Hi, I'd like us to do a complete micro quadcopter. The hobbyists who buy boards and loose parts from us keep asking for something small they can fly in the garden, crash, mend and reprogram. Reckon on 100 a year. It's the 200 mm class, measured between diagonally opposite motors, on a 7.4 V two-cell lithium pack with about 95 W of drive power at full throttle. It has to take the 5 x 3 inch propellers we stock, which have a 4 mm bore, and the 5.5 mm bore ones some customers already own. They control it with 433 MHz transmitters.

Keep it under 175 g with its battery, propellers not counted. I want total thrust of at least twice the flying weight even when the pack is nearly empty, and eight minutes of hovering on a charge. Design the structure for 1.6 N of lift at each rotor on a fresh pack. The pilot must be warned before the battery runs out, and no rotor may simply quit in the air because the pack is low. People will clip branches, so a touched propeller shouldn't mean a broken propeller or a bent shaft. Dry weather only. Owners should manage repairs with hand tools and a soldering iron, and be able to cut the main structure themselves from a drawing.

It ships assembled, propellers off, in our carton, which is 180 x 180 x 100 mm inside. We have the usual model-maker's workshop: printers, a small mill and lathe, a laser cutter, a router, a reflow oven and hand benches. Outside we can get moulding, sheet metal, castings, composites, circuit boards and any catalogue part.

The designer's answer:

**How much lift, and from what**

The 200 mm diagonal puts neighbouring motors 141 mm apart. Two 127 mm propellers then pass with 14 mm between their discs, so the rotors fit in one plane. The carton is narrower than the discs, which is why the propellers travel separately.

At the 175 g limit, plus about 6 g of propellers, twice the weight is 362 g, or 91 g a rotor. I choose bought 10 g outrunners of 2,000 rpm/V with a 2 mm shaft, driving directly. Each is rated for 3.2 A, so four can take 4 x 3.2 x 7.4 = 95 W. I estimate 127 g a rotor from a full pack, 105 g at 7.4 V and 88 g at 6.6 V. The last figure is just short at the mass limit, so low mass matters everywhere else.

The torque fits. For 127 g (1.25 N) through a 127 mm disc the ideal power is 8 W. With a propeller about half as good as ideal that is 16 W, and at 11,400 rpm it takes 13 mN m. The motor gives 4.8 mN m/A x 3.2 A = 15 mN m, and 19.5 at its 4.1 A peak. The 1.6 N load case would need about 17 and a full pack that doesn't sag, so I use it to size the structure and don't count on it as thrust. Geared brushed motors would have to pass the same power through brushes and a pinion, and both wear.

**A plate that bends the same on every arm**

Tube arms clamped in a hub would be stiff, but they need four clamps and an owner can't cut them from a drawing. A one-piece X plate can be cut at home. In glass-epoxy of equal stiffness it would be about 1.5 mm thick and weigh roughly 24 g, against 12 g in birch plywood. Plywood wins.

A single plywood sheet is stiffer along its face grain, so one pair of arms would bend more than the other. I bond two 1 mm three-ply sheets crosswise, and three of the six plies run along each pair. The arms are 15 mm wide at the narrowest, 28 mm inboard of the motor, and widen towards the centre. At 1.6 N the highest stress lies about 50 mm out: 1.6 x 50 / (19 x 2² / 6) = 6 MPa, against about 40 MPa for birch plywood. The tip rises about 1.6 mm.

The centre is cut by screw holes and slots, so a second 2 mm plywood square, 53 mm across, lies on it. This deck also carries the power socket. Both pieces are laser-cut, which suits 100 a year and needs no tooling.

**Pack below, electronics above**

On top, the battery would cover the gain trimmers, the headers and the pressure sensor. Underneath, it is held against sliding by hook-and-loop tape and held up by a strap through two slots. It comes off without tools. The craft has no legs, which saves mass. If it stood on the bare pack, every landing would load the battery, and a stone can pierce a soft lithium pack and set it alight. So a printed ABS tray lies between strap and pack. The strap draws it against the frame, its foam bears the pack up, and the craft stands on it.

The tray's four walls, each 22 mm long and 1.5 mm thick, carry landings past the pack into the frame. Fifty times the flying weight, 80 N, on one wall alone is 80 / (22 x 1.5) = 2.4 MPa. Between the 3 mm floor and the pack lie 2 mm of foam. A landing at 0.5 m/s on a single stone brings 0.5 x 0.163 x 0.5² = 0.02 J. The floor is weakest over the strap, where it is 2 mm thick and 20 mm wide. There I estimate a push of 62 N, a sag of 0.7 mm and 62 x 18 / 4 / (20 x 2² / 6) = 21 MPa, and printed ABS stands about 30. On each side of those 20 mm the pack's rounded lower edge has only the strap under it, and a pointed stone can press on it through the cloth. So the floor must be widened there to the pack's 30 mm, with the strap led round its edges. A fall from 1 m brings 1.6 J, far more than the floor can take by bending, so the floor also needs a tougher plastic or a crushable layer under it, and the tray must be dropped on stones with a dummy pack in it before any craft is sold. Tray and foam cost 9 g of the lift margin and 4 mm of the carton's height.

Receiver and flight controller share one 50 mm board. Its corners reach 35.4 mm from the centre and the propeller tips come in to 36.5 mm, so a 52 mm square would already lie under the discs. Four 15 mm nylon standoffs carry it. Below it, the socket and its cable-tie head take 8.7 mm, which leaves 6.3 mm above them for parts on the board's underside. The standoffs' own studs screw into the tapped board, so there are no nuts. The thread is only three turns deep and 1 mm from the board's edge, so it must not be forced.

A four-in-one speed controller would sit in the still air under that board, and one blown transistor would scrap all four channels. I put a separate 6 A controller on each arm instead. Each lies from 37.5 to 61.5 mm out, wholly under its propeller's disc, on two foam pads.

**Propellers that may be struck**

A propeller bolted to the shaft passes every blow into it. I use a turned aluminium hub with a 4 mm seat. The seat is straight for 0.8 mm, which centres the propeller, and then tapers at 18° so that a struck propeller can tip off and slide back. A rubber ring, packed with the propellers, holds it down. The ring hooks behind the heads of the two M1.6 screws that clamp the hub to the shaft. The hub's other end has a 5.5 mm seat: turn it over for the other propellers.

Each motor stands by its 6 mm tube in an aluminium foot, clamped by two M2 set screws. At 19.5 mN m the tube needs 6.5 N of grip at its surface, which is little for two screws. A printed plastic foot would creep under their points, and the motor runs warm: 6 W lost, at about 0.2 W/K of cooling, is an estimated 30 K rise. Feet and hubs are 400 a year each, which is bar work for the lathe and mill. Making motors in that number is not worth winding and balancing them.

**Current, signals and the empty pack**

Four motors at peak take 16.4 A. An 800 mAh, 25C pack gives 20 A, and a 20 A fuse guards the harness. The single branches have no fuses of their own. A failed controller could draw nearly 20 A through its 24 AWG pair, far more than that wire can carry for long, so each branch must be fused or thickened. An XT30 socket, good for 15 A and for 30 A at peak, is bedded in epoxy on the deck and tied down. Its mouth stands 6.5 mm past the deck's far edge, where fingers can reach it.

A cut-off in the controllers would stop a rotor in the air, so they have none. A sense lead takes the pack's voltage to the main board instead. At 7.0 V a sounder, a lamp and the radio warn the pilot. At 6.6 V the board brings the craft down level on all four rotors.

Phase wires run along each arm. On one diagonal pair two of them are crossed, so those motors turn the other way and the torques balance. Signal leads pass under the main board, loop out past its near edge and plug into a header. The loops reach under the propeller discs and must be tied back before flight. An owner will forget that one day and lose a rotor in the air, so the leads must plug in under the main board instead, as the sense lead does. Their slack has to be tried out: enough to lift the board and pull the plugs by hand, too little to reach a disc.

The antenna stands upright on the main board, more than 8 mm clear of the nearest disc. The pressure sensor sits on a small plug-in board under foam, out of wash and light.

**Putting it together**

The deck goes on the frame, then feet, motors, set screws and hubs, with thread-locking compound on the metal threads. Controllers are stuck on and soldered, and the socket, fuse and splices are tied down. The main board comes down with its standoffs already in it, and four screws enter from below. Sensor board, antenna, signal plugs, pack and tray follow. The same four screws and five small plugs release the board for service. A motor change takes two set screws, two hub screws and three solder joints.

**Against the brief**

The model that follows lacks the signal plugs under the main board, the fused or thickened branches, and the tray floor widened over the strap and toughened against falls, and it can't be released until all three are in.

- Motor diagonal 200 mm: met.
- Carton, 180 x 180 x 100 mm inside: met, at 162.4 x 162.4 x 93.1 mm with pack, tray and antenna on.
- Under 175 g: estimated at 157 g with the tray, to be weighed.
- 95 W at 7.4 V: met as the motors' continuous rating; what the propellers really draw is to be tested.
- Twice the weight on a low pack: to be tested. 4 x 88 g over about 163 g gives 2.2, and 13 g more would use up this margin.
- Eight minutes of hovering: to be tested. About 4.6 W a rotor and 1 W for the board is 19 W, and 80% of 5.9 Wh lasts some 15 minutes.
- 1.6 N a rotor on the structure: met in the frame, at 6 of about 40 MPa; the grip of the set screws and hub screws is to be tested. The thrust itself is estimated at 1.25 N from a full pack.
- Both propeller bores: met at nominal size, 4 and 5.5 mm; the slip fit is to be tested on real propellers.
- Surviving a propeller strike: to be tested with each ring size.
- Signal leads out of the propellers' reach: missed. The places of four sockets under the main board, the leads' ways past the supply wires and their slack have to be worked out.
- Landings kept off the battery: missed beside the strap, where a stone can reach the pack's lower edges until the tray's floor is widened. Elsewhere estimated to hold at 0.5 m/s on a stone; a fall from 1 m on one is too much for the floor as drawn, which must be toughened and then drop-tested.
- Low-battery warning and the 433 MHz link: to be tested before any propeller goes on. The low-battery landing: to be tested in flight.
- Dry weather: met. Motors and boards are open, so rain is excluded.
- Repairs: met with hand tools and an iron. A new frame needs new foam pads, hook tape and cable ties, and a dead processor means a new main board.
- Reprogramming: by the main board's six-pin serial header, to be tested.

design.py (build123d, millimetres) builds the pieces and their assembly, and ends with product, the parts list, where each made piece names the folder of its shop programs. Its other words: bodies: what moves as one, the first standing still; joins: how the copies of a body hold; joints: a tree, each at 0 in the pose drawn; cables: drawn only; order: each copy with the way it comes from, and how far; show: about six seconds of the product at work; in_place: wound, tied or threaded where it sits; yearly: how many are made in a year; spec: the ratings, loads, sizes and flows of such a product; lead: screwed in along its way; drives: what moves each axis; balances: it walks, flies, swims or balances. Part 1 of 2:

FILE: design.py
"""A plywood micro quadcopter with four 10 g outrunners, as it stands on the bench with its propellers off."""

import math

from build123d import *


# ---- Frame and deck
ARM_REACH = 100                      # centre to motor axis
ARM_ANGLES = (135, 45, 315, 225)     # far left, far right, near right, near left
# The frame's stock is two 1 mm birch three-ply sheets bonded crosswise, so three of its six plies run along each pair of arms:
# 8 GPa either way, and peak thrust lifts every motor alike, 1.6 mm at 6 MPa
PLY = 2
ARM_WIDTH = 15
TIP_R = 10.5
FLANK_R = 120
WAIST_R = 8
SHAFT_RELIEF_D = 4                   # under each motor
DECK_SIDE = 53
DECK_CORNER_R = 4
POST_PITCH = 45
M3_CLEAR = 3.2
M2_CLEAR = 2.2
SLOT_W, SLOT_L = 2, 19               # for the strap

# ---- Battery and strap
PACK_W, PACK_L, PACK_H = 30, 62, 15  # two cells, 800 mAh
PACK_CORNER_R, PACK_END_R = 5, 2
WRAP_T = 0.3
WRAP_OPENING = (22, 10)
STRAP_W, STRAP_T = 16, 1
SLOT_X = (PACK_W + STRAP_T) / 2
HOOK_TAPE_W, HOOK_TAPE_T = 20, 1     # hook half under the frame, loop half on the pack: 50 N in shear
HOOK_L, HOOK_Y = 36, -7              # the hook half ends short of the cable ties
LOOP_L = 56                          # the loop half runs on under them, and pads the pack
BALANCE_PLUG, BALANCE_PITCH = (9.8, 7.8, 4), 2.5  # JST XHP-3, for charging; tucked under the strap

# ---- Battery tray, printed floor down: the craft stands on it, and its four walls carry landings past the pack into the frame
TRAY_W, TRAY_T, TRAY_WALL = 38.8, 3, 1.5   # the walls pass between the balance lead and the standoff screws' heads
TRAY_GAP = STRAP_W + 2               # the strap crosses here, in a recess as deep as itself
TRAY_FOAM = (20, 56, 2)              # the floor can sag into it without reaching the pack

# ---- Power harness, tied to the deck behind the strap
XT_W, XT_H, XT_BODY, XT_NOSE = 10.2, 5.2, 7, 6   # AMASS XT30
XT_PITCH, XT_WALL = 5, 0.6
XT_Y = 33                            # the socket's mouth stands out past the deck's far edge, where fingers reach it
SPLICE_D, SPLICE_L = 5, 10           # the sleeved fuse has the same size
HARNESS_Y = 13.5
FUSE_X = -XT_PITCH / 2               # behind the plus pin; the minus splice and the plus splice lie beside it
SPLICE_XS = (FUSE_X + 2 * SPLICE_D, FUSE_X + SPLICE_D)   # plus, minus
TIE_W, TIE_T, TIE_HEAD = 2.5, 1, (4.5, 4.5, 3.5)
SOCKET_TIE_AT, SOCKET_TIE_GRIP = (0, 22), (XT_W, XT_H)
HARNESS_TIE_AT, HARNESS_TIE_GRIP = (SPLICE_XS[1], HARNESS_Y), (3 * SPLICE_D, SPLICE_D)

# ---- Motor foot; heights from the frame's top face
FOOT_T = 1.5
EAR_W, EAR_REACH, EAR_CORNER_R, EAR_ROOT_R = 5.5, 10, 2, 3
FOOT_PCD = 15
COLLAR_D, COLLAR_H = 10, 8.5
SET_SCREW_Z, SET_SCREW_D, SET_SCREW_L = 5.5, 2, 2
FOOT_SCREW_D, FOOT_SCREW_L = 2, 6
WASHER_T, FOOT_NUT_H = 0.3, 1.6      # below the arm
LEAD_IN = 0.3
EDGE = 0.2

# ---- Motor: a stock 1811 outrunner, nine slots and twelve poles, supplied wound, balanced and with its end float set
FOOT_BORE = 6                        # for the motor's 6 mm mounting tube
TUBE_D = FOOT_BORE - 0.02
TUBE_SPIGOT_L, TUBE_FLANGE_D, TUBE_FLANGE_L, TUBE_L = 6, 7, 3.1, 14
TUBE_NOSE_D = 5.5
TEETH, STATOR_D, YOKE_D, STACK_H = 9, 13.9, 7.4, 4.5   # over the stack's epoxy coat
TOOTH_W, SHOE_W, SHOE_FROM = 1.4, 3.6, 6
COIL_FROM, COIL_TO, COIL_END = 3.75, 5.95, 0.9
COIL_BUILD = (0.55, 1.2)             # beside the tooth, at its root and at its shoe
SHAFT_D, SHAFT_L, SHAFT_TAIL = 2, 28, 1.75             # the tail stands below the tube
JOURNAL_D = SHAFT_D - 0.01
CLIP_D, CLIP_T, BOSS_D, END_FLOAT = 4, 0.4, 2.7, 0.1   # clip and boss bear on the ball bearings in the tube's ends
BELL_D, BELL_H, BELL_RIM_R = 17.5, 7.2, 0.6
BELL_BORE, BELL_TOP_T, BOSS_H = 16.5, 1, 1
HUB_D, HUB_H, HUB_FILLET = 4.5, 3, 1
VENTS, VENT_D, VENT_PCD = 6, 2.8, 10
POLES, MAGNET_T, MAGNET_H, MAGNET_ARC = 12, 1, 5, 26   # north and south in turn
SPINS = (-1, 1, -1, 1)               # one diagonal turns clockwise; the other has two leads crossed and turns anticlockwise

# ---- Propeller saver
SAVER_D, SAVER_FLANGE_T = 8.5, 0.6
SAVER_WAIST_D, SAVER_DISC_H = 7.5, 3.2
LOW_SEAT_D, LOW_SEAT_H = 5.5, 2      # for propellers with a 5.5 mm bore, the hub turned over
TOP_SEAT_D, TOP_SEAT_H = 4, 2.8      # for 5 x 3 inch propellers with a 4 mm bore
SEAT_LAND, SEAT_TAPER = 0.8, 18      # the land centres the propeller; over the cone it tips off in a strike, and slides back
LOW_TIP_D, TOP_TIP_D = (d - 2 * (h - SEAT_LAND) * math.tan(math.radians(SEAT_TAPER)) for d, h in ((LOW_SEAT_D, LOW_SEAT_H), (TOP_SEAT_D, TOP_SEAT_H)))
SAVER_BORE = SHAFT_D
SAVER_H = LOW_SEAT_H + SAVER_DISC_H + TOP_SEAT_H
SAVER_SCREW_D, SAVER_SCREW_L, SAVER_HEAD_D, SAVER_HEAD_H = 1.6, 8, 3, 1   # ISO 7046; the ring hooks behind the heads
SAVER_SCREW_Z = LOW_SEAT_H + SAVER_DISC_H / 2
BELL_TURNS = (48, 21, 27, 33)
SAVER_TURNS = (91, 37, 58, 21)

# ---- Speed controllers; x runs outward along the arm
ESC_L, ESC_W, ESC_T = 24, 13, 1
ESC_REACH = 49.5
ESC_PAD = (4.5, 6, 6)                # foam, adhesive on both faces
ESC_PADS_AT = [(-9.7, -1), (1.7, 0)] # on bare board, each side of the processor
PHASE_PADS = [(10.7, y) for y in (-4, 0, 4)]
SUPPLY_PADS = [(-10.3, y) for y in (-5, 5)]      # plus, minus
SIGNAL_PADS = [(-7.6, y) for y in (2.6, 4, 5.4)] # signal, 5 V, ground; underneath
WIRE_HOLE = 0.9

# ---- Main board
BOARD_SIDE, BOARD_T = 50, 1.6
POST_D, POST_H, STUD_D, STUD_L = 6, 15, 3, 6
POST_SCREW_L, POST_THREAD_L = 10, 7
STUD_PITCH = 0.5                     # the board is tapped M3, and each standoff is screwed in up to its shoulder
PITCH, PIN, PIN_HOLE, PIN_TAIL, PIN_MATE = 2.54, 0.64, 1, 3, 6   # 0.1 inch headers
SERVO_COLUMNS, SERVO_ROWS = 9, 3     # ground nearest the edge and lowest, then 5 V, then signal
SERVO_Y = -23
SERVO_SETBACK = 1.5
SERVO_TAKEN = (0, 5, 6, 7)
PLUG_L = 14
GRIP = PIN - 0.02                    # a socket's contacts close this far
SERIAL_AT, SERIAL_WAYS = (6.7, 23), 6
SOCKET_AT, SOCKET_WAYS, SOCKET_H = (22.8, 1.3), 4, 8.5
JACK_AT = (-13, 20.5)
JACK_BASE, JACK_BASE_H, JACK_H = 7, 1.6, 9.5
JACK_LEG, JACK_LEG_HOLE, JACK_PIN_D, JACK_PIN_HOLE = 1, 1.7, 1.27, 1.5
SMA_D, SMA_PITCH, SMA_AF = 6.35, 0.706, 8        # SMA, 1/4-36
JACK_CUP_D, JACK_CUP_H = 4.6, 1.9
NUT_Z, NUT_H, NECK_D, NECK_H = 5, 8, 7.5, 2
WHIP_D, WHIP_H, WHIP_BORE = 8.2, 35.5, 6
WHIP_FOOT_D, WHIP_FLARE_H = 8.8, 8
WHIP_RINGS, WHIP_RING_FROM, WHIP_RING_STEP = 3, 27, 1.5
HELIX_D, HELIX_WIRE, HELIX_PITCH, HELIX_TURNS = 5.2, 0.6, 2.4, 11
RADIO_AT, RADIO_SIDE, RADIO_T = (-3, 6), 16, 0.8 # RFM22B, underneath
SENSE_AT = (13, 18)                  # JST SH, underneath: the pack's voltage
SENSE_SOCKET, SENSE_NOSE, SENSE_HEAD = (4, 2.9, 4.25), (3, 1.8, 3), (4, 2.8, 2)
SENSE_PITCH, SENSE_KEY = 1, 0.2      # the nose sits off centre, and enters one way only
SENSE_CONTACT_X = -SENSE_PITCH / 2   # contact 1 leads to the divider; contact 2 is free
SENSE_SLACK = 10                     # the lead's loop lets the main board go on and come off with the plug in

# ---- The larger parts soldered on the main board: where each lies, and its package's length, width and height
PROCESSOR_AT, PROCESSOR = (-5.2, -0.1), (7, 7, 1.2)                # TQFP-32
RESONATOR_AT, RESONATOR = (-12.5, -3.4), (1.6, 3, 1)
GYRO_AT, GYRO = (12, 10.3), (4, 4, 1)                              # QFN-24
ACCELEROMETER_AT, ACCELEROMETER = (11.8, 1.2), (3, 5, 1)           # LGA-14
SENSOR_TURN = 45                                                   # both lie along the arms
REGULATORS_AT, REGULATOR = [(-16.5, 2.6), (-16.5, -4)], (2.9, 1.6, 1.2)   # SOT-23-5
INPUT_CAP_AT, CAPACITOR = (-16.5, -0.7), (2, 1.25, 1.1)            # 0805
OUTPUT_CAPS_AT = [(-20, y) for _, y in REGULATORS_AT]              # underneath
TRIMMERS_AT, TRIMMER = [(17.8, -8.2), (17.8, -15.1)], (4.5, 4.5, 1.7)
TRIMMER_ROTOR_D, TRIMMER_ROTOR_H = 2.25, 1
SOUNDER_AT, SOUNDER = (-10.5, -11), (9, 9, 1.9)                    # underneath
DRIVER_AT, DRIVER = (-2.5, -13.5), (1.3, 2.9, 1.2)                 # the sounder's transistor, SOT-23

# ---- Barometer
BARO_SIDE, BARO_T = 15, 1
BARO_PIN_X = -5.4
FOAM = (11.5, 12, 3)
FOAM_X = 2
TAPE_W, TAPE_T, TAPE_X = 7.5, 0.2, 1.5

# ---- Leads
PHASE_D, SIGNAL_D, BRANCH_D, MAIN_D, BALANCE_D, SENSE_D = 1.1, 1.2, 1.4, 2, 1, 0.8
SLEEVE_L, SLEEVE_T, SLEEVE_FROM, SLEEVE_Z, SLEEVE_DIP = 9, 0.3, 8, 9.3, 16
SLEEVE_BORE = (3.9, 1.4)
SLEEVE_HEADINGS = (285, 200, 145, 10)

# ---- Heights above the floor
PACK_Z = TRAY_T + TRAY_FOAM[2] + PACK_H / 2
FRAME_Z = PACK_Z + PACK_H / 2 + 2 * HOOK_TAPE_T
DECK_Z = FRAME_Z + PLY               # the frame's top face
POST_Z = DECK_Z + PLY
BOARD_Z = POST_Z + POST_H
BOARD_TOP = BOARD_Z + BOARD_T
BARO_Z = BOARD_TOP + SOCKET_H + PITCH
ESC_Z = DECK_Z + ESC_PAD[2]

# ---- Heights in a motor
TUBE_Z = COLLAR_H - TUBE_SPIGOT_L
STACK_Z = COLLAR_H + TUBE_FLANGE_L
BELL_Z = TUBE_Z + TUBE_L
SAVER_Z = BELL_Z + BOSS_H + BELL_TOP_T + HUB_H

ON_FLOOR = (Align.CENTER, Align.CENTER, Align.MIN)
HANGING = (Align.CENTER, Align.CENTER, Align.MAX)


def row(ways):
    """The places of a header's pins about its middle."""
    return [(k - (ways - 1) / 2) * PITCH for k in range(ways)]


POSTS = [(x * POST_PITCH / 2, y * POST_PITCH / 2) for x, y in ((-1, 1), (1, 1), (1, -1), (-1, -1))]
SERVO_PINS = [(x, SERVO_Y + k * PITCH) for k in range(SERVO_ROWS) for x in row(SERVO_COLUMNS)]
SERIAL_PINS = [(SERIAL_AT[0] + x, SERIAL_AT[1]) for x in row(SERIAL_WAYS)]
SOCKET_PINS = [(SOCKET_AT[0], SOCKET_AT[1] + y) for y in row(SOCKET_WAYS)]
BARO_PINS = [(BARO_PIN_X, y) for y in row(SOCKET_WAYS)]
JACK_LEGS = [(x * PITCH, y * PITCH) for x in (-1, 1) for y in (-1, 1)]
SERVO_FACE = SERVO_Y - SERVO_SETBACK - PITCH


def turned(outline):
    """A half section, given as (radius, height) corners, drawn on the XZ plane."""
    with BuildSketch(Plane.XZ) as section:
        with BuildLine():
            Polyline(*outline, close=True)
        make_face()
    return section.sketch


def centre_holes():
    """The standoff holes and the slots for strap and cable ties, which pass through both frame and deck."""
    with BuildSketch() as holes:
        with Locations(*POSTS):
            Circle(M3_CLEAR / 2)
        with GridLocations(2 * SLOT_X, 0, 2, 1):
            SlotOverall(SLOT_L, SLOT_W, rotation=90)
        for place, (width, _) in ((SOCKET_TIE_AT, SOCKET_TIE_GRIP), (HARNESS_TIE_AT, HARNESS_TIE_GRIP)):
            with Locations(place), GridLocations(width + SLOT_W, 0, 2, 1):
                SlotCenterToCenter(TIE_W, SLOT_W, rotation=90)
    return holes.sketch


# ================================================================ Frame

def make_frame():
    # Each flank is one arc, tangent to the tip; it meets the next arm's flank at the waist.
    across = FLANK_R + ARM_WIDTH / 2
    along = ARM_REACH - math.sqrt((FLANK_R + TIP_R) ** 2 - across ** 2)
    waist = (along + across - math.sqrt(2 * FLANK_R ** 2 - (across - along) ** 2)) / 2
    share = TIP_R / (FLANK_R + TIP_R)
    tip_x, tip_y = ARM_REACH + (along - ARM_REACH) * share, across * share
    with BuildSketch() as arm:
        with BuildLine():
            Polyline((waist, waist), (0, 0), (waist, -waist))
            RadiusArc((waist, -waist), (tip_x, -tip_y), FLANK_R)
            ThreePointArc((tip_x, -tip_y), (ARM_REACH + TIP_R, 0), (tip_x, tip_y))
            RadiusArc((tip_x, tip_y), (waist, waist), FLANK_R)
        make_face()
    holes = centre_holes()
    with BuildPart() as frame:
        with BuildSketch() as plan:
            with PolarLocations(0, len(ARM_ANGLES), min(ARM_ANGLES)):
                add(arm.sketch)
            fillet(plan.vertices().filter_by(lambda v: math.hypot(v.X, v.Y) < ARM_REACH / 2), WAIST_R)
            with PolarLocations(ARM_REACH, len(ARM_ANGLES), min(ARM_ANGLES)):
                Circle(SHAFT_RELIEF_D / 2, mode=Mode.SUBTRACT)
                with PolarLocations(FOOT_PCD / 2, 4):
                    Circle(M2_CLEAR / 2, mode=Mode.SUBTRACT)
            add(holes, mode=Mode.SUBTRACT)
        extrude(amount=PLY)
    return frame.part


def make_deck():
    holes = centre_holes()
    with BuildPart() as deck:
        with BuildSketch():
            RectangleRounded(DECK_SIDE, DECK_SIDE, DECK_CORNER_R)
            add(holes, mode=Mode.SUBTRACT)
        extrude(amount=PLY)
    return deck.part


# ================================================================ Motor

def foot_plan():
    """The foot's four-armed cross."""
    with BuildSketch() as cross:
        Rectangle(2 * EAR_REACH, EAR_W)
        Rectangle(EAR_W, 2 * EAR_REACH)
        fillet(cross.vertices().filter_by(lambda v: math.hypot(v.X, v.Y) > EAR_REACH), EAR_CORNER_R)
        fillet(cross.vertices().filter_by(lambda v: math.hypot(v.X, v.Y) < EAR_W), EAR_ROOT_R)
    return cross.sketch


def make_motor_foot():
    with BuildPart() as foot:
        extrude(foot_plan(), amount=FOOT_T)
        Cylinder(COLLAR_D / 2, COLLAR_H, align=ON_FLOOR)
        Hole(FOOT_BORE / 2)
        chamfer(foot.edges().group_by(Axis.Z)[-1], LEAD_IN)
        with PolarLocations(FOOT_PCD / 2, 4):
            Hole(M2_CLEAR / 2)
        with Locations((0, 0, SET_SCREW_Z)):
            Cylinder(SET_SCREW_D / 2, 2 * COLLAR_D, rotation=(90, 0, 0), mode=Mode.SUBTRACT)
    return foot.part


def make_motor_stator():
    shoulder = TUBE_SPIGOT_L + TUBE_FLANGE_L
    with BuildPart() as stator:
        revolve(turned([(0, 0), (TUBE_D / 2, 0), (TUBE_D / 2, TUBE_SPIGOT_L), (TUBE_FLANGE_D / 2, TUBE_SPIGOT_L),
                        (TUBE_FLANGE_D / 2, shoulder), (TUBE_NOSE_D / 2, shoulder), (TUBE_NOSE_D / 2, TUBE_L), (0, TUBE_L)]), Axis.Z)
        chamfer(stator.edges().filter_by(GeomType.CIRCLE).group_by(Axis.Z)[0], LEAD_IN)
        with BuildSketch(Plane.XY.offset(shoulder)):
            Circle(YOKE_D / 2)
            with PolarLocations(STATOR_D / 4, TEETH):
                Rectangle(STATOR_D / 2, TOOTH_W)
            with PolarLocations(SHOE_FROM, TEETH):
                Rectangle(STATOR_D / 4, SHOE_W, align=(Align.MIN, Align.CENTER))
            Circle(STATOR_D / 2, mode=Mode.INTERSECT)
        extrude(amount=STACK_H)
        Hole(SHAFT_D / 2 + 0.02)
    return stator.part


def make_motor_winding():
    with BuildPart() as coil:
        for x, build in zip((COIL_FROM, COIL_TO), COIL_BUILD):
            with BuildSketch(Plane.YZ.offset(x)):
                RectangleRounded(TOOTH_W + 2 * build, STACK_H + 2 * COIL_END, build)
        loft()
        Box(STATOR_D, TOOTH_W, STACK_H, mode=Mode.SUBTRACT)
    with BuildPart() as winding:
        with Locations((0, 0, STACK_H / 2)), PolarLocations(0, TEETH):
            add(coil.part)
        with Locations((0, 0, -COIL_END / 2)):   # the wires that pass from coil to coil
            Torus((COIL_FROM + COIL_TO) / 2, COIL_END / 3)
    return winding.part


def make_motor_bell():
    top = BOSS_H + BELL_TOP_T
    with BuildPart() as bell:
        revolve(turned([(0, 0), (BOSS_D / 2, 0), (BOSS_D / 2, BOSS_H), (BELL_BORE / 2, BOSS_H), (BELL_BORE / 2, top - BELL_H), (BELL_D / 2, top - BELL_H),
                        (BELL_D / 2, top), (HUB_D / 2, top), (HUB_D / 2, top + HUB_H), (0, top + HUB_H)]), Axis.Z)
        root, rim = bell.edges().filter_by(GeomType.CIRCLE).filter_by_position(Axis.Z, top, top).sort_by(SortBy.RADIUS)
        fillet(rim, BELL_RIM_R)
        fillet(root, HUB_FILLET)
        with PolarLocations(VENT_PCD / 2, VENTS):
            Hole(VENT_D / 2)
        with BuildSketch() as magnets:
            with PolarLocations(0, POLES):
                half = BELL_D * math.tan(math.radians(MAGNET_ARC / 2))
                Polygon((0, 0), (BELL_D, -half), (BELL_D, half), align=None)
            Circle(BELL_BORE / 2, mode=Mode.INTERSECT)
            Circle(BELL_BORE / 2 - MAGNET_T, mode=Mode.SUBTRACT)
        extrude(magnets.sketch, amount=MAGNET_H, dir=(0, 0, -1))
        with Locations((0, 0, -TUBE_L - SHAFT_TAIL)):
            Cylinder(JOURNAL_D / 2, SHAFT_L, align=ON_FLOOR)
        ends = bell.edges().filter_by(GeomType.CIRCLE).group_by(Axis.Z)
        chamfer(ends[0] + ends[-1], LEAD_IN)
        with Locations((0, 0, -TUBE_L - END_FLOAT)):
            Cylinder(CLIP_D / 2, CLIP_T, align=HANGING)
    return bell.part


def make_saver_hub():
    disc_top = LOW_SEAT_H + SAVER_DISC_H
    flange = disc_top - SAVER_FLANGE_T
    with BuildPart() as hub:
        revolve(turned([(SAVER_BORE / 2, 0), (LOW_TIP_D / 2, 0), (LOW_SEAT_D / 2, LOW_SEAT_H - SEAT_LAND), (LOW_SEAT_D / 2, LOW_SEAT_H),
                        (SAVER_WAIST_D / 2, LOW_SEAT_H), (SAVER_WAIST_D / 2, flange), (SAVER_D / 2, flange), (SAVER_D / 2, disc_top),
                        (TOP_SEAT_D / 2, disc_top), (TOP_SEAT_D / 2, disc_top + SEAT_LAND), (TOP_TIP_D / 2, SAVER_H), (SAVER_BORE / 2, SAVER_H)]), Axis.Z)
        chamfer(hub.edges().filter_by(GeomType.CIRCLE).sort_by(SortBy.RADIUS)[-2:].sort_by(Axis.Z)[-1], EDGE)
        chamfer(hub.edges().group_by(Axis.Z)[0].sort_by(SortBy.RADIUS)[0], LEAD_IN)
        with Locations((0, 0, SAVER_SCREW_Z)):
            Cylinder(SAVER_SCREW_D / 2, 2 * SAVER_D, rotation=(0, 90, 0), mode=Mode.SUBTRACT)
    return hub.part


def make_lead_sleeve():
    with BuildPart() as sleeve:
        with BuildSketch(Plane.YZ):
            SlotOverall(*(side + 2 * SLEEVE_T for side in SLEEVE_BORE))
            SlotOverall(*SLEEVE_BORE, mode=Mode.SUBTRACT)
        extrude(amount=SLEEVE_L)
    return sleeve.part


# ================================================================ Boards

def make_speed_controller():
    with BuildPart() as board:
        Box(ESC_L, ESC_W, ESC_T, align=ON_FLOOR)
        with Locations(*PHASE_PADS, *SUPPLY_PADS):
            Hole(WIRE_HOLE / 2)
    return board.part


def make_controller_pad():
    with BuildPart() as pad:
        Box(*ESC_PAD, align=ON_FLOOR)
    return pad.part


def make_main_board():
    with BuildPart() as board:
        Box(BOARD_SIDE, BOARD_SIDE, BOARD_T, align=ON_FLOOR)
        with Locations(*POSTS):
            Hole(STUD_D / 2)
        with Locations(*SERVO_PINS, *SERIAL_PINS, *SOCKET_PINS):
            Hole(PIN_HOLE / 2)
        with Locations(JACK_AT):
            Hole(JACK_PIN_HOLE / 2)
            with Locations(*JACK_LEGS):
                Hole(JACK_LEG_HOLE / 2)
        with Locations((0, 0, BOARD_T)):
            for places, package, turn in (([PROCESSOR_AT], PROCESSOR, 0), ([RESONATOR_AT], RESONATOR, 0), ([GYRO_AT], GYRO, SENSOR_TURN),
                                          ([ACCELEROMETER_AT], ACCELEROMETER, SENSOR_TURN), (REGULATORS_AT, REGULATOR, 0),
                                          ([INPUT_CAP_AT], CAPACITOR, 0), (TRIMMERS_AT, TRIMMER, 0)):
                with Locations(*places):
                    Box(*package, rotation=(0, 0, turn), align=ON_FLOOR)
            with Locations(*TRIMMERS_AT):
                Cylinder(TRIMMER_ROTOR_D / 2, TRIMMER[2] + TRIMMER_ROTOR_H, align=ON_FLOOR)
        with Locations(*OUTPUT_CAPS_AT):
            Box(*CAPACITOR, rotation=(0, 0, 90), align=HANGING)
        for place, package in ((SOUNDER_AT, SOUNDER), (DRIVER_AT, DRIVER)):
            with Locations(place):
                Box(*package, align=HANGING)
    return board.part


def make_barometer_board():
    with BuildPart() as board:
        Box(BARO_SIDE, BARO_SIDE, BARO_T, align=ON_FLOOR)
        with Locations(*BARO_PINS):
            Hole(PIN_HOLE / 2)
    return board.part


def make_sensor_foam():
    with BuildPart() as foam:
        Box(*FOAM, align=ON_FLOOR)
    return foam.part


def make_sensor_tape():
    half, top = BARO_SIDE / 2, BARO_T + FOAM[2]
    inside = [(half, BARO_T / 2), (half, BARO_T), (FOAM[1] / 2, top)]
    outside = [(FOAM[1] / 2 + 0.7 * TAPE_T, top + TAPE_T), (half + TAPE_T, BARO_T), (half + TAPE_T, BARO_T / 2)]
    with BuildPart() as tape:
        with BuildSketch(Plane.YZ):
            with BuildLine():
                Polyline(*inside, (0, top), (0, top + TAPE_T), *outside, close=True)
            make_face()
            mirror(about=Plane.YZ)
        extrude(amount=TAPE_W / 2, both=True)
    return tape.part


def make_radio_module():
    with BuildPart() as module:
        Box(RADIO_SIDE, RADIO_SIDE, RADIO_T, align=HANGING)
        with BuildSketch(Plane.XY.offset(-RADIO_T)):
            Rectangle(4, 4)          # transceiver
            with Locations((0, -5)):
                Rectangle(5, 3.2)    # crystal
            with Locations((-3, 5)):
                Rectangle(2, 2)      # aerial switch
        extrude(amount=-1)
    return module.part


# ================================================================ Connectors

def make_servo_header():
    with BuildPart() as header:
        with BuildSketch() as cells:
            with GridLocations(PITCH, 0, SERVO_COLUMNS, 1):
                RegularPolygon(PITCH / 2, 8, major_radius=False, rotation=22.5)
            Rectangle(SERVO_COLUMNS * PITCH - 1, PITCH - 0.8)
        extrude(amount=SERVO_ROWS * PITCH)
        with Locations(*[(x, 0, (k + 0.5) * PITCH) for x in row(SERVO_COLUMNS) for k in range(SERVO_ROWS)]):
            Box(GRIP, 2 * PITCH, GRIP, mode=Mode.SUBTRACT)
    return header.part


def make_angled_pin(level):
    height, reach = (level + 0.5) * PITCH, level * PITCH + SERVO_SETBACK + PITCH + PIN_MATE
    with BuildPart() as pin:
        with BuildSketch(Plane.YZ):
            with BuildLine():
                FilletPolyline((0, -PIN_TAIL), (0, height), (-reach, height), radius=PIN)
            trace(line_width=PIN)
        extrude(amount=PIN / 2, both=True)
    return pin.part


def make_strip(ways):
    with BuildPart() as strip:
        with BuildSketch():
            Rectangle(ways * PITCH - 1, PITCH - 0.8)
            with GridLocations(PITCH, 0, ways, 1):
                RegularPolygon(PITCH / 2, 8, major_radius=False, rotation=22.5)
                Rectangle(GRIP, GRIP, mode=Mode.SUBTRACT)
        extrude(amount=PITCH)
    return strip.part


def make_straight_pin():
    with BuildPart() as pin:
        with Locations((0, 0, -PIN_TAIL)):
            Box(PIN, PIN, PIN_TAIL + PITCH + PIN_MATE, align=ON_FLOOR)
        chamfer(pin.edges().group_by(Axis.Z)[-1], 0.15)
    return pin.part


def make_sensor_socket():
    with BuildPart() as socket:
        Box(PITCH, SOCKET_WAYS * PITCH, SOCKET_H, align=ON_FLOOR)
        with GridLocations(0, PITCH, 1, SOCKET_WAYS):
            Box(PIN, PIN, PIN_TAIL, align=HANGING)
            with Locations((0, 0, SOCKET_H)):
                Box(GRIP, GRIP, PIN_MATE + 0.5, align=HANGING, mode=Mode.SUBTRACT)
    return socket.part


def make_servo_plug():
    with BuildPart() as plug:
        Box(PITCH - 0.1, PLUG_L, SERVO_ROWS * PITCH, align=(Align.CENTER, Align.MAX, Align.CENTER))
        chamfer(plug.edges().filter_by(Axis.Y).group_by(Axis.Z)[-1], 0.4)   # marks the signal side
        with Locations(*[(0, 0, z) for z in row(SERVO_ROWS)]):
            Box(GRIP, 2 * PIN_MATE + 1, GRIP, mode=Mode.SUBTRACT)
            with Locations((0, -PLUG_L, 0)):
                Box(1.6, 6, 1.8, mode=Mode.SUBTRACT)
    return plug.part


def make_sense_socket():
    with BuildPart() as socket:
        Box(*SENSE_SOCKET, align=HANGING)
        with Locations((0, SENSE_KEY, -SENSE_SOCKET[2])):
            Box(SENSE_NOSE[0] - 0.02, SENSE_NOSE[1] - 0.02, SENSE_NOSE[2], align=ON_FLOOR, mode=Mode.SUBTRACT)
    return socket.part


def make_sense_plug():
    with BuildPart() as plug:
        Box(*SENSE_HEAD, align=HANGING)
        with Locations((0, SENSE_KEY)):
            Box(*SENSE_NOSE, align=ON_FLOOR)
        chamfer(plug.edges().group_by(Axis.Z)[-1], LEAD_IN)
    return plug.part


def make_antenna_jack():
    with BuildPart() as jack:
        Box(JACK_BASE, JACK_BASE, JACK_BASE_H, align=ON_FLOOR)
        Cylinder(SMA_D / 2, JACK_H, align=ON_FLOOR)
        chamfer(jack.edges().group_by(Axis.Z)[-1], LEAD_IN)
        with Locations((0, 0, JACK_H)):
            Hole(JACK_CUP_D / 2, JACK_CUP_H)
        Cylinder(JACK_PIN_D / 2, PIN_TAIL, align=HANGING)
        with Locations(*JACK_LEGS):
            Box(JACK_LEG, JACK_LEG, PIN_TAIL, align=HANGING)
    return jack.part


def make_antenna_nut():
    corner = SMA_AF / math.sqrt(3)
    with BuildPart() as nut:
        with BuildSketch():
            RegularPolygon(SMA_AF / 2, 6, major_radius=False, rotation=30)
        extrude(amount=NUT_H)
        revolve(turned([(0, 0), (NECK_D / 2, 0), (corner + 0.1, 0.8), (corner + 0.1, NUT_H - 0.8), (NECK_D / 2, NUT_H), (0, NUT_H)]), Axis.Z, mode=Mode.INTERSECT)
        with Locations((0, 0, NUT_H)):
            Cylinder(NECK_D / 2, NECK_H, align=ON_FLOOR)
            Cylinder(WHIP_BORE / 2, 2 * NECK_H, align=ON_FLOOR)
        Cylinder(SMA_D / 2, JACK_H - NUT_Z - JACK_CUP_H, align=ON_FLOOR, mode=Mode.SUBTRACT)
        with BuildSketch():   # the plug's sleeve stays, and draws up against the floor of the jack's cup
            Circle(SMA_D / 2)
            Circle(JACK_CUP_D / 2 - 0.02, mode=Mode.SUBTRACT)
        extrude(amount=JACK_H - NUT_Z, mode=Mode.SUBTRACT)
    return nut.part


def make_antenna_cover():
    straight = WHIP_H - WHIP_D / 2
    with BuildPart() as cover:
        revolve(turned([(0, 0), (WHIP_FOOT_D / 2, 0), (WHIP_D / 2, WHIP_FLARE_H), (WHIP_D / 2, WHIP_H), (0, WHIP_H)]), Axis.Z)
        fillet(cover.edges().filter_by(GeomType.CIRCLE).group_by(Axis.Z)[-1], WHIP_D / 2 - 0.3)
        chamfer(cover.edges().filter_by(GeomType.CIRCLE).group_by(Axis.Z)[0], LEAD_IN)
        Cylinder(WHIP_BORE / 2, straight, align=ON_FLOOR, mode=Mode.SUBTRACT)
        with Locations(*[(0, 0, WHIP_RING_FROM + k * WHIP_RING_STEP) for k in range(WHIP_RINGS)]):
            Torus(WHIP_D / 2 + 0.1, 0.3, mode=Mode.SUBTRACT)
    return cover.part


def make_antenna_helix():
    with BuildPart() as element:
        with BuildLine():
            path = Helix(HELIX_PITCH, HELIX_PITCH * HELIX_TURNS, HELIX_D / 2, center=(0, 0, HELIX_WIRE / 2))
        with BuildSketch(Plane(path @ 0, z_dir=path % 0)):
            Circle(HELIX_WIRE / 2)
        sweep(is_frenet=True)
    return element.part


# ================================================================ Supply

def make_battery_cells():
    with BuildPart() as cells:
        with BuildSketch(Plane.XZ):
            RectangleRounded(PACK_W - 2 * WRAP_T, PACK_H - 2 * WRAP_T, PACK_CORNER_R - WRAP_T)
        extrude(amount=PACK_L / 2 - WRAP_T, both=True)
        fillet(cells.edges().filter_by(Axis.Y, reverse=True), PACK_END_R - WRAP_T)
    return cells.part


def make_battery_wrap():
    cells = make_battery_cells()
    with BuildPart() as wrap:
        with BuildSketch(Plane.XZ):
            RectangleRounded(PACK_W, PACK_H, PACK_CORNER_R)
        extrude(amount=PACK_L / 2, both=True)
        fillet(wrap.edges().filter_by(Axis.Y, reverse=True), PACK_END_R)
        add(cells, mode=Mode.SUBTRACT)
        with BuildSketch(Plane.XZ):   # the shrunk sleeve leaves an oval open at each end
            Ellipse(WRAP_OPENING[0] / 2, WRAP_OPENING[1] / 2)
        extrude(amount=PACK_L, both=True, mode=Mode.SUBTRACT)
    return wrap.part


def make_battery_strap():
    side, bulge, half = PACK_W / 2, PACK_W / 2 + BALANCE_PLUG[2], BALANCE_PLUG[0] / 2
    with BuildSketch(Plane.XZ) as held:   # deck, frame, pack and tray, with the balance plug at the pack's side
        Polygon((-side, STRAP_T), (side - PACK_CORNER_R + STRAP_T, STRAP_T), (bulge, PACK_Z - half), (bulge, PACK_Z + half),
                (side, FRAME_Z), (side, POST_Z), (-side, POST_Z), align=None)
        fillet(held.vertices().group_by(Axis.Y)[0].sort_by(Axis.X)[0], PACK_CORNER_R)
    with BuildPart() as strap:
        with BuildSketch(Plane.XZ):
            add(held.sketch_local)
            offset(amount=STRAP_T)
            add(held.sketch_local, mode=Mode.SUBTRACT)
        extrude(amount=STRAP_W / 2, both=True)
    return strap.part


def make_battery_tray():
    with BuildPart() as tray:
        Box(TRAY_W, PACK_L, FRAME_Z, align=ON_FLOOR)
        with Locations((0, 0, TRAY_T)):
            Box(TRAY_W - 2 * TRAY_WALL, PACK_L, FRAME_Z, align=ON_FLOOR, mode=Mode.SUBTRACT)
        with GridLocations(TRAY_W, 0, 2, 1):   # the strap's way up, past the balance plug
            Box(TRAY_W - TRAY_FOAM[0], TRAY_GAP, 3 * FRAME_Z, mode=Mode.SUBTRACT)
        Box(TRAY_W, TRAY_GAP, STRAP_T, align=ON_FLOOR, mode=Mode.SUBTRACT)
    return tray.part


def make_tray_foam():
    with BuildPart() as foam:
        Box(*TRAY_FOAM, align=ON_FLOOR)
    return foam.part


def make_hook_and_loop_tape(length):
    with BuildPart() as tape:
        with BuildSketch():
            RectangleRounded(HOOK_TAPE_W, length, 2)
        extrude(amount=HOOK_TAPE_T)
    return tape.part


def make_cable_tie(width, height, corner_r):
    """Drawn tight round frame, deck and what lies on the deck; z = 0 is the frame's underside."""
    top = 2 * PLY + height
    with BuildSketch() as held:
        Rectangle(width, top, align=(Align.CENTER, Align.MIN))
        if corner_r:
            fillet(held.vertices().group_by(Axis.Y)[-1], corner_r)
    with BuildPart() as tie:
        with BuildSketch(Plane.XZ):
            add(held.sketch)
            offset(amount=TIE_T)
            add(held.sketch, mode=Mode.SUBTRACT)
        extrude(amount=TIE_W / 2, both=True)
        with BuildSketch(Plane.XY.offset(top)):
            RectangleRounded(*TIE_HEAD[:2], 0.5)
        extrude(amount=TIE_HEAD[2])
    return tie.part


def xt_outline(shrink):
    """The XT30's section: two corners are cut off, so that it mates one way only."""
    with BuildSketch(Plane.YZ) as outline:
        Rectangle(XT_W - 2 * shrink, XT_H - 2 * shrink)
        chamfer(outline.vertices().group_by(Axis.X)[-1], 1.5 - 0.6 * shrink)
    return outline.sketch


def make_battery_plug():
    with BuildPart() as plug:
        extrude(xt_outline(0), amount=XT_BODY, dir=(-1, 0, 0))
        extrude(xt_outline(XT_WALL - 0.01), amount=XT_NOSE, dir=(1, 0, 0))
    return plug.part


def make_harness_socket():
    with BuildPart() as socket:
        extrude(xt_outline(0), amount=XT_NOSE + XT_BODY, dir=(1, 0, 0))
        extrude(xt_outline(XT_WALL), amount=XT_NOSE, dir=(1, 0, 0), mode=Mode.SUBTRACT)
    return socket.part


def make_balance_plug():
    width, length, height = BALANCE_PLUG
    with BuildPart() as plug:
        Box(width, length, height, align=ON_FLOOR)
        with Locations((0, length / 2, height / 2)):
            with GridLocations(BALANCE_PITCH, 0, 3, 1):
                Box(1, length, 1, mode=Mode.SUBTRACT)
    return plug.part


def make_fuse():
    with BuildPart() as fuse:
        Cylinder(SPLICE_D / 2, SPLICE_L, rotation=(90, 0, 0))
        fillet(fuse.edges().filter_by(GeomType.CIRCLE), 0.8)
    return fuse.part


def make_splice():
    with BuildPart() as splice:
        Cylinder(SPLICE_D / 2, SPLICE_L, rotation=(90, 0, 0))
        fillet(splice.edges().filter_by(GeomType.CIRCLE), 0.4)
    return splice.part


# ================================================================ Standard parts

def make_standoff():
    with BuildPart() as post:
        Cylinder(POST_D / 2, POST_H, align=ON_FLOOR)
        Cylinder(STUD_D / 2, POST_H + STUD_L, align=ON_FLOOR)
        chamfer(post.edges().group_by(Axis.Z)[-1], 0.4)
        Cylinder(STUD_D / 2, POST_THREAD_L, align=ON_FLOOR, mode=Mode.SUBTRACT)
    return post.part


def make_pan_screw(d, length, head_d, head_h):
    with BuildPart() as screw:
        Cylinder(head_d / 2, head_h, align=ON_FLOOR)
        fillet(screw.edges().group_by(Axis.Z)[-1], head_h / 2)
        Cylinder(d / 2, length, align=HANGING)
        chamfer(screw.edges().group_by(Axis.Z)[0], 0.12 * d)
        with BuildSketch(Plane.XY.offset(head_h)):
            Rectangle(d, d / 4)
            Rectangle(d / 4, d)
        extrude(amount=-0.6 * head_h, mode=Mode.SUBTRACT)
    return screw.part


def make_countersunk_screw(d, length, head_d, head_h):
    cone = (head_d - d) / 2
    with BuildPart() as screw:
        revolve(turned([(0, 0), (head_d / 2, 0), (head_d / 2, cone - head_h), (d / 2, -head_h), (d / 2, -length), (0, -length)]), Axis.Z)
        chamfer(screw.edges().filter_by(GeomType.CIRCLE).group_by(Axis.Z)[0], 0.12 * d)
        with BuildSketch():
            Rectangle(d, d / 4)
            Rectangle(d / 4, d)
        extrude(amount=-0.6 * head_h, mode=Mode.SUBTRACT)
    return screw.part


def make_cap_screw(d, length, head_d, key):
    with BuildPart() as screw:
        Cylinder(head_d / 2, d, align=ON_FLOOR)
        chamfer(screw.edges().group_by(Axis.Z)[-1], 0.1 * d)
        Cylinder(d / 2, length, align=HANGING)
        chamfer(screw.edges().group_by(Axis.Z)[0], 0.12 * d)
        with BuildSketch(Plane.XY.offset(d)):
            RegularPolygon(key / 2, 6, major_radius=False)
        extrude(amount=-0.55 * d, mode=Mode.SUBTRACT)
    return screw.part


def make_set_screw(d, length, key):
    with BuildPart() as screw:
        Cylinder(d / 2, length, align=HANGING)
        chamfer(screw.edges().group_by(Axis.Z)[0], 0.12 * d)
        with BuildSketch():
            RegularPolygon(key / 2, 6, major_radius=False)
        extrude(amount=-0.4 * d, mode=Mode.SUBTRACT)
    return screw.part


def make_nut(d, flats, height):
    with BuildPart() as nut:
        with BuildSketch():
            RegularPolygon(flats / 2, 6, major_radius=False)
            Circle(d / 2, mode=Mode.SUBTRACT)
        extrude(amount=height)
    return nut.part


def make_washer(bore, outside, thickness):
    with BuildPart() as washer:
        Cylinder(outside / 2, thickness, align=ON_FLOOR)
        Hole(bore / 2)
    return washer.part

# ================================================================ Places

ARMS = [Rot(0, 0, angle) for angle in ARM_ANGLES]
MOTORS = [arm * Pos(ARM_REACH, 0, DECK_Z) for arm in ARMS]
AXES = [Pos(motor.position) for motor in MOTORS]
BELLS = [axis * Rot(0, 0, turn) for axis, turn in zip(AXES, BELL_TURNS)]
SAVERS = [axis * Rot(0, 0, turn) * Pos(0, 0, SAVER_Z) for axis, turn in zip(AXES, SAVER_TURNS)]
STATORS = [axis * Rot(0, 0, turn) for axis, turn in zip(AXES, SLEEVE_HEADINGS)]
SLEEVES = [stator * Pos(SLEEVE_FROM, 0, SLEEVE_Z) * Rot(0, SLEEVE_DIP, 0) for stator in STATORS]
EARS = [motor * Rot(0, 0, side) for motor in MOTORS for side in (90, 270)]   # the two ears across the arm are screwed
CONTROLLERS = [arm * Pos(ESC_REACH, 0, ESC_Z) for arm in ARMS]
BAROMETER = Pos(SOCKET_AT[0] - BARO_PIN_X, SOCKET_AT[1], BARO_Z)
JACK = Pos(*JACK_AT, BOARD_TOP)
PLUG_Z = BOARD_TOP + SERVO_ROWS * PITCH / 2
SPLICE_Z = POST_Z + SPLICE_D / 2
XT = Pos(0, XT_Y, POST_Z + XT_H / 2) * Rot(0, 0, -90)
BALANCE = Pos(PACK_W / 2, 0, PACK_Z) * Rot(0, 90, 0) * Rot(0, 0, 180)
SENSE = Pos(*SENSE_AT, BOARD_Z - SENSE_SOCKET[2])

if __name__ == "__main__":
    foot, saver, sleeve = make_motor_foot(), make_saver_hub(), make_lead_sleeve()
    motor_stator, winding, motor_bell = make_motor_stator(), make_motor_winding(), make_motor_bell()
    saver_screw, set_screw = make_countersunk_screw(SAVER_SCREW_D, SAVER_SCREW_L, SAVER_HEAD_D, SAVER_HEAD_H), make_set_screw(SET_SCREW_D, SET_SCREW_L, 0.9)
    foot_screw, foot_washer, foot_nut = make_cap_screw(FOOT_SCREW_D, FOOT_SCREW_L, 3.8, 1.5), make_washer(M2_CLEAR, 5, WASHER_T), make_nut(FOOT_SCREW_D, 4, FOOT_NUT_H)
    standoff, standoff_screw = make_standoff(), make_pan_screw(STUD_D, POST_SCREW_L, 5.6, 2.4)
    controller, pad, splice = make_speed_controller(), make_controller_pad(), make_splice()
    ground_pin, supply_pin, signal_pin = (make_angled_pin(level) for level in range(SERVO_ROWS))
    straight_pin, servo_plug = make_straight_pin(), make_servo_plug()
    flipped = Rot(180, 0, 0)

    assembly = Compound(children=[
        Pos(0, 0, FRAME_Z) * make_frame(),  # Frame-1
        Pos(0, 0, DECK_Z) * make_deck(),  # Deck-1
        *[motor * foot for motor in MOTORS],  # Motor foot
        *[ear * Pos(FOOT_PCD / 2, 0, FOOT_T) * foot_screw for ear in EARS],  # Foot screw
        *[ear * Pos(FOOT_PCD / 2, 0, -PLY) * flipped * foot_washer for ear in EARS],  # Foot washer
        *[ear * Pos(FOOT_PCD / 2, 0, -PLY - WASHER_T) * Rot(0, 0, 30) * flipped * foot_nut for ear in EARS],  # Foot nut
        *[ear * Pos(TUBE_D / 2 + SET_SCREW_L, 0, SET_SCREW_Z) * Rot(0, 90, 0) * set_screw for ear in EARS],  # Set screw
        *[stator * Pos(0, 0, TUBE_Z) * motor_stator for stator in STATORS],  # Motor stator
        *[stator * Pos(0, 0, STACK_Z) * winding for stator in STATORS],  # Motor winding
        *[bell * Pos(0, 0, BELL_Z) * motor_bell for bell in BELLS],  # Motor bell
        *[place * saver for place in SAVERS],  # Saver hub
        *[place * Rot(0, 0, side) * Pos(JOURNAL_D / 2 + SAVER_SCREW_L, 0, SAVER_SCREW_Z) * Rot(0, 90, 0) * saver_screw for place in SAVERS for side in (0, 180)],  # Saver screw
        *[place * sleeve for place in SLEEVES],  # Lead sleeve
        *[place * Pos(*land, -ESC_PAD[2]) * pad for place in CONTROLLERS for land in ESC_PADS_AT],  # Controller pad
        *[place * controller for place in CONTROLLERS],  # Speed controller
        *[Pos(*post, POST_Z) * standoff for post in POSTS],  # Standoff
        *[Pos(*post, FRAME_Z) * flipped * standoff_screw for post in POSTS],  # Standoff screw
        Pos(0, 0, BOARD_Z) * make_main_board(),  # Main board-1
        Pos(*RADIO_AT, BOARD_Z) * make_radio_module(),  # Radio module-1
        Pos(0, SERVO_FACE + PITCH / 2, BOARD_TOP) * make_servo_header(),  # Servo header-1
        *[Pos(x, SERVO_Y, BOARD_TOP) * ground_pin for x in row(SERVO_COLUMNS)],  # Ground pin
        *[Pos(x, SERVO_Y + PITCH, BOARD_TOP) * supply_pin for x in row(SERVO_COLUMNS)],  # Supply pin
        *[Pos(x, SERVO_Y + 2 * PITCH, BOARD_TOP) * signal_pin for x in row(SERVO_COLUMNS)],  # Signal pin
        *[Pos(row(SERVO_COLUMNS)[k], SERVO_FACE, PLUG_Z) * servo_plug for k in SERVO_TAKEN],  # Servo plug
        Pos(*SERIAL_AT, BOARD_TOP) * make_strip(SERIAL_WAYS),  # Serial header-1
        *[Pos(*place, BOARD_TOP) * straight_pin for place in SERIAL_PINS],  # Serial pin
        Pos(*SOCKET_AT, BOARD_TOP) * make_sensor_socket(),  # Sensor socket-1
        Pos(*SENSE_AT, BOARD_Z) * make_sense_socket(),  # Sense socket-1
        SENSE * make_sense_plug(),  # Sense plug-1
        BAROMETER * make_barometer_board(),  # Barometer board-1
        BAROMETER * Pos(BARO_PIN_X, 0) * Rot(0, 0, 90) * flipped * make_strip(SOCKET_WAYS),  # Barometer header-1
        *[BAROMETER * Pos(*place) * flipped * straight_pin for place in BARO_PINS],  # Barometer pin
        BAROMETER * Pos(FOAM_X, 0, BARO_T) * make_sensor_foam(),  # Sensor foam-1
        BAROMETER * Pos(TAPE_X, 0) * make_sensor_tape(),  # Sensor tape-1
        JACK * make_antenna_jack(),  # Antenna jack-1
        JACK * Pos(0, 0, NUT_Z) * make_antenna_nut(),  # Antenna nut-1
        JACK * Pos(0, 0, NUT_Z + NUT_H + NECK_H) * make_antenna_cover(),  # Antenna cover-1
        JACK * Pos(0, 0, NUT_Z + NUT_H + 2 * NECK_H) * make_antenna_helix(),  # Antenna helix-1
        Pos(0, 0, PACK_Z) * make_battery_cells(),  # Battery cells-1
        Pos(0, 0, PACK_Z) * make_battery_wrap(),  # Battery wrap-1
        Pos(0, HOOK_Y, FRAME_Z - HOOK_TAPE_T) * make_hook_and_loop_tape(HOOK_L),  # Hook tape-1
        Pos(0, 0, PACK_Z + PACK_H / 2) * make_hook_and_loop_tape(LOOP_L),  # Loop tape-1
        make_battery_tray(),  # Battery tray-1
        Pos(0, 0, TRAY_T) * make_tray_foam(),  # Tray foam-1
        make_battery_strap(),  # Battery strap-1
        XT * make_battery_plug(),  # Battery plug-1
        XT * make_harness_socket(),  # Harness socket-1
        Pos(FUSE_X, HARNESS_Y, SPLICE_Z) * make_fuse(),  # Fuse-1
        BALANCE * make_balance_plug(),  # Balance plug-1
        *[Pos(x, HARNESS_Y, SPLICE_Z) * splice for x in SPLICE_XS],  # Splice
        Pos(*SOCKET_TIE_AT, FRAME_Z) * make_cable_tie(*SOCKET_TIE_GRIP, 0),  # Socket tie-1
        Pos(*HARNESS_TIE_AT, FRAME_Z) * make_cable_tie(*HARNESS_TIE_GRIP, SPLICE_D / 2),  # Harness tie-1
    ])


# ================================================================ Wiring

def spot(place, *xyz):
    """Where a point of a placed piece lies."""
    return (place * Pos(*xyz)).position


def heading(place, *xyz):
    """Which way a direction of a placed piece points."""
    return spot(place, *xyz) - place.position


def over_frame(x, y, height):
    """A point so high above the frame's top face."""
    return x, y, DECK_Z + height


def lead(d, finish, stations):
    """A wire through stations. Each is a point, or (point, direction) where the wire is held."""
    points = [Vector(s[0] if len(s) == 2 else s) for s in stations]
    through = []
    for k, station in enumerate(stations):
        if len(station) == 2:
            way = Vector(station[1])
        else:
            before, after = points[k] - points[k - 1], points[k + 1] - points[k]
            way = before.normalized() * after.length + after.normalized() * before.length
        through.append(["frame", [round(v, 2) for v in points[k]], [round(v, 3) for v in way.normalized()]])
    return {"d": d, "finish": finish, "through": through}


# Where each motor's three wires hang between the sleeve and the controller; heights above the frame.
PHASE_WAYS = [
    [[(-62, 47, 5), (-53, 42, 7)], [(-62, 48.5, 5.5), (-53, 45, 7)], [(-61, 50.5, 6), (-52, 47.5, 7.5)]],
    [[(49, 60, 6.5), (45, 51.5, 8)], [(50.5, 59, 5.5), (49.5, 48.5, 6)], [(51.5, 58, 6.5), (49, 50, 9)]],
    [[(50, -51.5, 6.5)], [(49, -53.5, 6)], [(47, -55.5, 6)]],
    [[(-48, -63.5, 5.5), (-46.5, -54, 7)], [(-49, -62.5, 7), (-51, -49.5, 7)], [(-50, -62, 7), (-51, -52, 10.5)]],
]


def phase_wires(arm):
    sleeve, controller = SLEEVES[arm], CONTROLLERS[arm]
    along, inward = heading(sleeve, 1, 0, 0), heading(controller, -1, 0, 0)
    a, b, c = PHASE_PADS
    pads = (c, a, b) if SPINS[arm] > 0 else (c, b, a)   # two leads change places to turn the motor anticlockwise
    for k, (pad, way) in enumerate(zip(pads, PHASE_WAYS[arm])):
        side = (k - 1) * (PHASE_D + 0.05)
        yield lead(PHASE_D, "black rubber", [
            (spot(STATORS[arm], COIL_FROM + 1, side, STACK_Z - COIL_END - PHASE_D / 2), heading(STATORS[arm], 1, 0, -0.25)),
            (spot(sleeve, 0, side, 0), along), (spot(sleeve, SLEEVE_L, side, 0), along), *(over_frame(*w) for w in way),
            (spot(controller, *pad, ESC_T + PHASE_D / 2), inward)])


# The middle core of each signal lead, from beside its standoff round its loop: a point above the frame, and how far the ribbon is rolled from lying flat.
SIGNAL_WAYS = [
    (1, [(-19, 9.5, 5.5, 0), (-12, -2, 10, 0), (-2, -17, 11, 0), (9, -31.5, 10, 0), (18, -42, 10.5, 0), (23, -52, 11, 20), (22.5, -64, 13, 60), (13, -73, 17, 90), (3.5, -71, 20, 90), (-0.5, -61, 22, 90), (0.5, -50, 22.4, 90)]),
    (2, [(16.5, 17, 6, 0), (14, 5, 11.5, 0), (6, -9, 13.5, 0), (8, -24, 13, 0), (19, -37, 14, 20), (26.5, -48, 14.5, 50), (26, -57, 15, 80), (19, -61.5, 17, 90), (10, -58, 20, 90), (5.5, -49, 22, 90)]),
    (3, [(19, -14, 6.5, 0), (12.5, -17.5, 8.5, 0), (12.5, -26, 10, 0), (21, -34.5, 12.5, 0), (34, -41, 15, 0), (43.5, -49.5, 16.5, 30), (42, -61.5, 18.5, 70), (33.5, -70, 21, 90), (24.5, -66, 22.5, 90), (17, -56, 23, 90), (9.5, -47, 22.6, 90)]),
    (0, [(-11, -23.5, 7, 0), (-1, -26, 7, 0), (7.5, -34, 7, 0), (11, -48, 8.5, 20), (8, -61, 10.5, 60), (-1.5, -70.5, 14.5, 90), (-10.5, -68, 18, 90), (-13, -58, 21, 90), (-11.5, -48, 22.3, 90)]),
]


def signal_lead(arm):
    controller = CONTROLLERS[arm]
    plug, way = SIGNAL_WAYS[arm]
    under, inward = -SIGNAL_D / 2, heading(controller, -1, 0, 0)
    post_x = math.hypot(*POSTS[arm]) - ESC_REACH
    mouth = Vector(row(SERVO_COLUMNS)[SERVO_TAKEN[plug]], SERVO_FACE - PLUG_L, PLUG_Z)
    middle = [spot(controller, post_x, 5, under), *(Vector(over_frame(*w[:3])) for w in way), mouth]
    for core, pad, colour in zip((1, 0, -1), SIGNAL_PADS, ("white", "#b3202c", "black")):
        stations = [(spot(controller, *pad, under), inward), (spot(controller, post_x, 5 - core * SIGNAL_D, under), inward)]
        for k, (*_, roll) in enumerate(way, 1):
            along = (middle[k + 1] - middle[k - 1]).normalized()
            left = Vector(0, 0, 1).cross(along).normalized()
            across = left * math.cos(math.radians(roll)) + along.cross(left) * math.sin(math.radians(roll))
            stations.append((middle[k] + across * core * SIGNAL_D, along))
        yield lead(SIGNAL_D, f"{colour} plastic", [*stations, (mouth + Vector(0, 0, core * PITCH), (0, 1, 0))])


POLE_FINISHES = ("#c0281e rubber", "black rubber")
BRANCH_WAYS = [   # plus, then minus: the way above the frame, and where the wire enters its splice, off the axis
    [([(-15, 18.5, 8), (-6, 1.5, 10), (5.5, -0.5, 6.5)], (-0.7, 1.5)), ([(-13, 6.5, 8), (-6.5, 2.5, 8)], (-0.8, 0.8))],
    [([(23, 9.5, 8.5), (18, 3, 7)], (1.6, 0.2)), ([(18, 9.5, 10.5), (11.5, -3, 12)], (0.8, 0.8))],
    [([(15.5, -17.5, 6.5), (11, -5.5, 6)], (0.7, 1.5)), ([(20.5, -14, 8), (14, -8, 9.5), (4.5, 1, 4.5)], (0.8, -0.8))],
    [([(-19.5, -16, 7), (-7.5, -10, 7), (1, -2, 11.5)], (-1.6, 0.2)), ([(-13.5, -17.5, 8.5), (-2.5, 0.5, 6)], (-0.8, -0.8))],
]
SPLICE_FRONT, SPLICE_BACK = HARNESS_Y - SPLICE_L / 2, HARNESS_Y + SPLICE_L / 2
FORWARD, BACKWARD = (0, -1, 0), (0, 1, 0)


def supply_wires(arm):
    controller = CONTROLLERS[arm]
    inward, above = heading(controller, -1, 0, 0), ESC_T + BRANCH_D / 2
    post_x = math.hypot(*POSTS[arm]) - ESC_REACH
    for pad, x, (way, (across, up)), finish in zip(SUPPLY_PADS, SPLICE_XS, BRANCH_WAYS[arm], POLE_FINISHES):
        yield lead(BRANCH_D, finish, [
            (spot(controller, *pad, above), inward), (spot(controller, post_x, pad[1], above), inward), *(over_frame(*w) for w in way),
            ((x + across, SPLICE_FRONT, SPLICE_Z + up), BACKWARD)])


def battery_leads():
    # The pack's 35 mm leads turn up in a half circle to the plug; lifted as far as they go, they stay 12 mm under the propellers.
    for side, finish in zip((-1, 1), POLE_FINISHES):
        plug, pin = (spot(XT, x, side * XT_PITCH / 2, 0) for x in (-XT_BODY, XT_NOSE + XT_BODY))
        bow = (plug.Z - PACK_Z) / 2
        yield lead(MAIN_D, finish, [((plug.X, PACK_L / 2, PACK_Z), BACKWARD), ((plug.X, plug.Y, PACK_Z), BACKWARD),
                                    (plug + Vector(0, bow, -bow), (0, 0, 1)), (plug, FORWARD)])
        yield lead(MAIN_D, finish, [(pin, FORWARD), ((pin.X, SPLICE_BACK, pin.Z), FORWARD)])
    # From the fuse round to the plus splice, and from there up to the main board
    plus_x, minus_x = SPLICE_XS
    bow, z = 3 * MAIN_D, POST_Z + STRAP_T + MAIN_D / 2
    yield lead(MAIN_D, POLE_FINISHES[0], [
        ((FUSE_X, SPLICE_FRONT, z), FORWARD), ((minus_x - bow, SPLICE_FRONT - bow, z), FORWARD), ((minus_x, SPLICE_FRONT - 2 * bow, z), (1, 0, 0)),
        ((minus_x + bow, SPLICE_FRONT - bow, z), BACKWARD), ((plus_x, SPLICE_FRONT, z), BACKWARD)])
    contact = spot(SENSE, SENSE_CONTACT_X, 0, -SENSE_HEAD[2])
    bow, rise, turn_y = (contact.X - plus_x) / 2, contact.Z - SPLICE_Z, SPLICE_BACK + SENSE_SLACK
    yield lead(SENSE_D, POLE_FINISHES[0], [
        ((plus_x, SPLICE_BACK, SPLICE_Z), BACKWARD), ((plus_x, turn_y, SPLICE_Z), BACKWARD), ((plus_x + bow, turn_y + bow, SPLICE_Z), (1, 0, 0)),
        ((contact.X, turn_y, SPLICE_Z), FORWARD), ((contact.X, contact.Y + rise, SPLICE_Z), FORWARD), (contact, (0, 0, 1))])
    # The balance lead runs round the pack's corner and along its side
    bow = 4 * BALANCE_D
    for k, finish in zip((-1, 0, 1), (POLE_FINISHES[0], "blue rubber", POLE_FINISHES[1])):
        plug, z = spot(BALANCE, k * BALANCE_PITCH, -BALANCE_PLUG[1] / 2, BALANCE_PLUG[2] / 2), PACK_Z + k * (BALANCE_D + 0.1)
        yield lead(BALANCE_D, finish, [((plug.X - 2 * bow, PACK_L / 2, z), BACKWARD), ((plug.X - bow, PACK_L / 2 + bow, z), (1, 0, 0)),
                                       ((plug.X, PACK_L / 2, z), FORWARD), (plug, FORWARD)])


# ================================================================ Product

def copies(piece, count, unit=0):
    """The names of one unit's copies of a piece."""
    return [f"{piece}-{unit * count + k + 1}" for k in range(count)]


def put(names, way, travel):
    return {"put": names if isinstance(names, list) else [names], "from": [round(v, 4) for v in way], "travel": travel}


UP, DOWN = (0, 0, 1), (0, 0, -1)
ROTORS = ("far left rotor", "far right rotor", "near right rotor", "near left rotor")
PEAK_THRUST = 1.6        # newtons a rotor, on full cells
SERVO_SET = ["Servo header-1", *(name for piece in ("Ground pin", "Supply pin", "Signal pin") for name in copies(piece, SERVO_COLUMNS))]
SERIAL_SET = ["Serial header-1", *copies("Serial pin", SERIAL_WAYS)]
BARO_SET = ["Barometer header-1", *copies("Barometer pin", SOCKET_WAYS)]


def rotor_copies(arm):
    return [f"Motor bell-{arm + 1}", f"Saver hub-{arm + 1}", *copies("Saver screw", 2, arm)]


def arm_joins(arm):
    return [[pad, face, "glue"] for pad in copies("Controller pad", len(ESC_PADS_AT), arm) for face in ("Frame-1", f"Speed controller-{arm + 1}")]
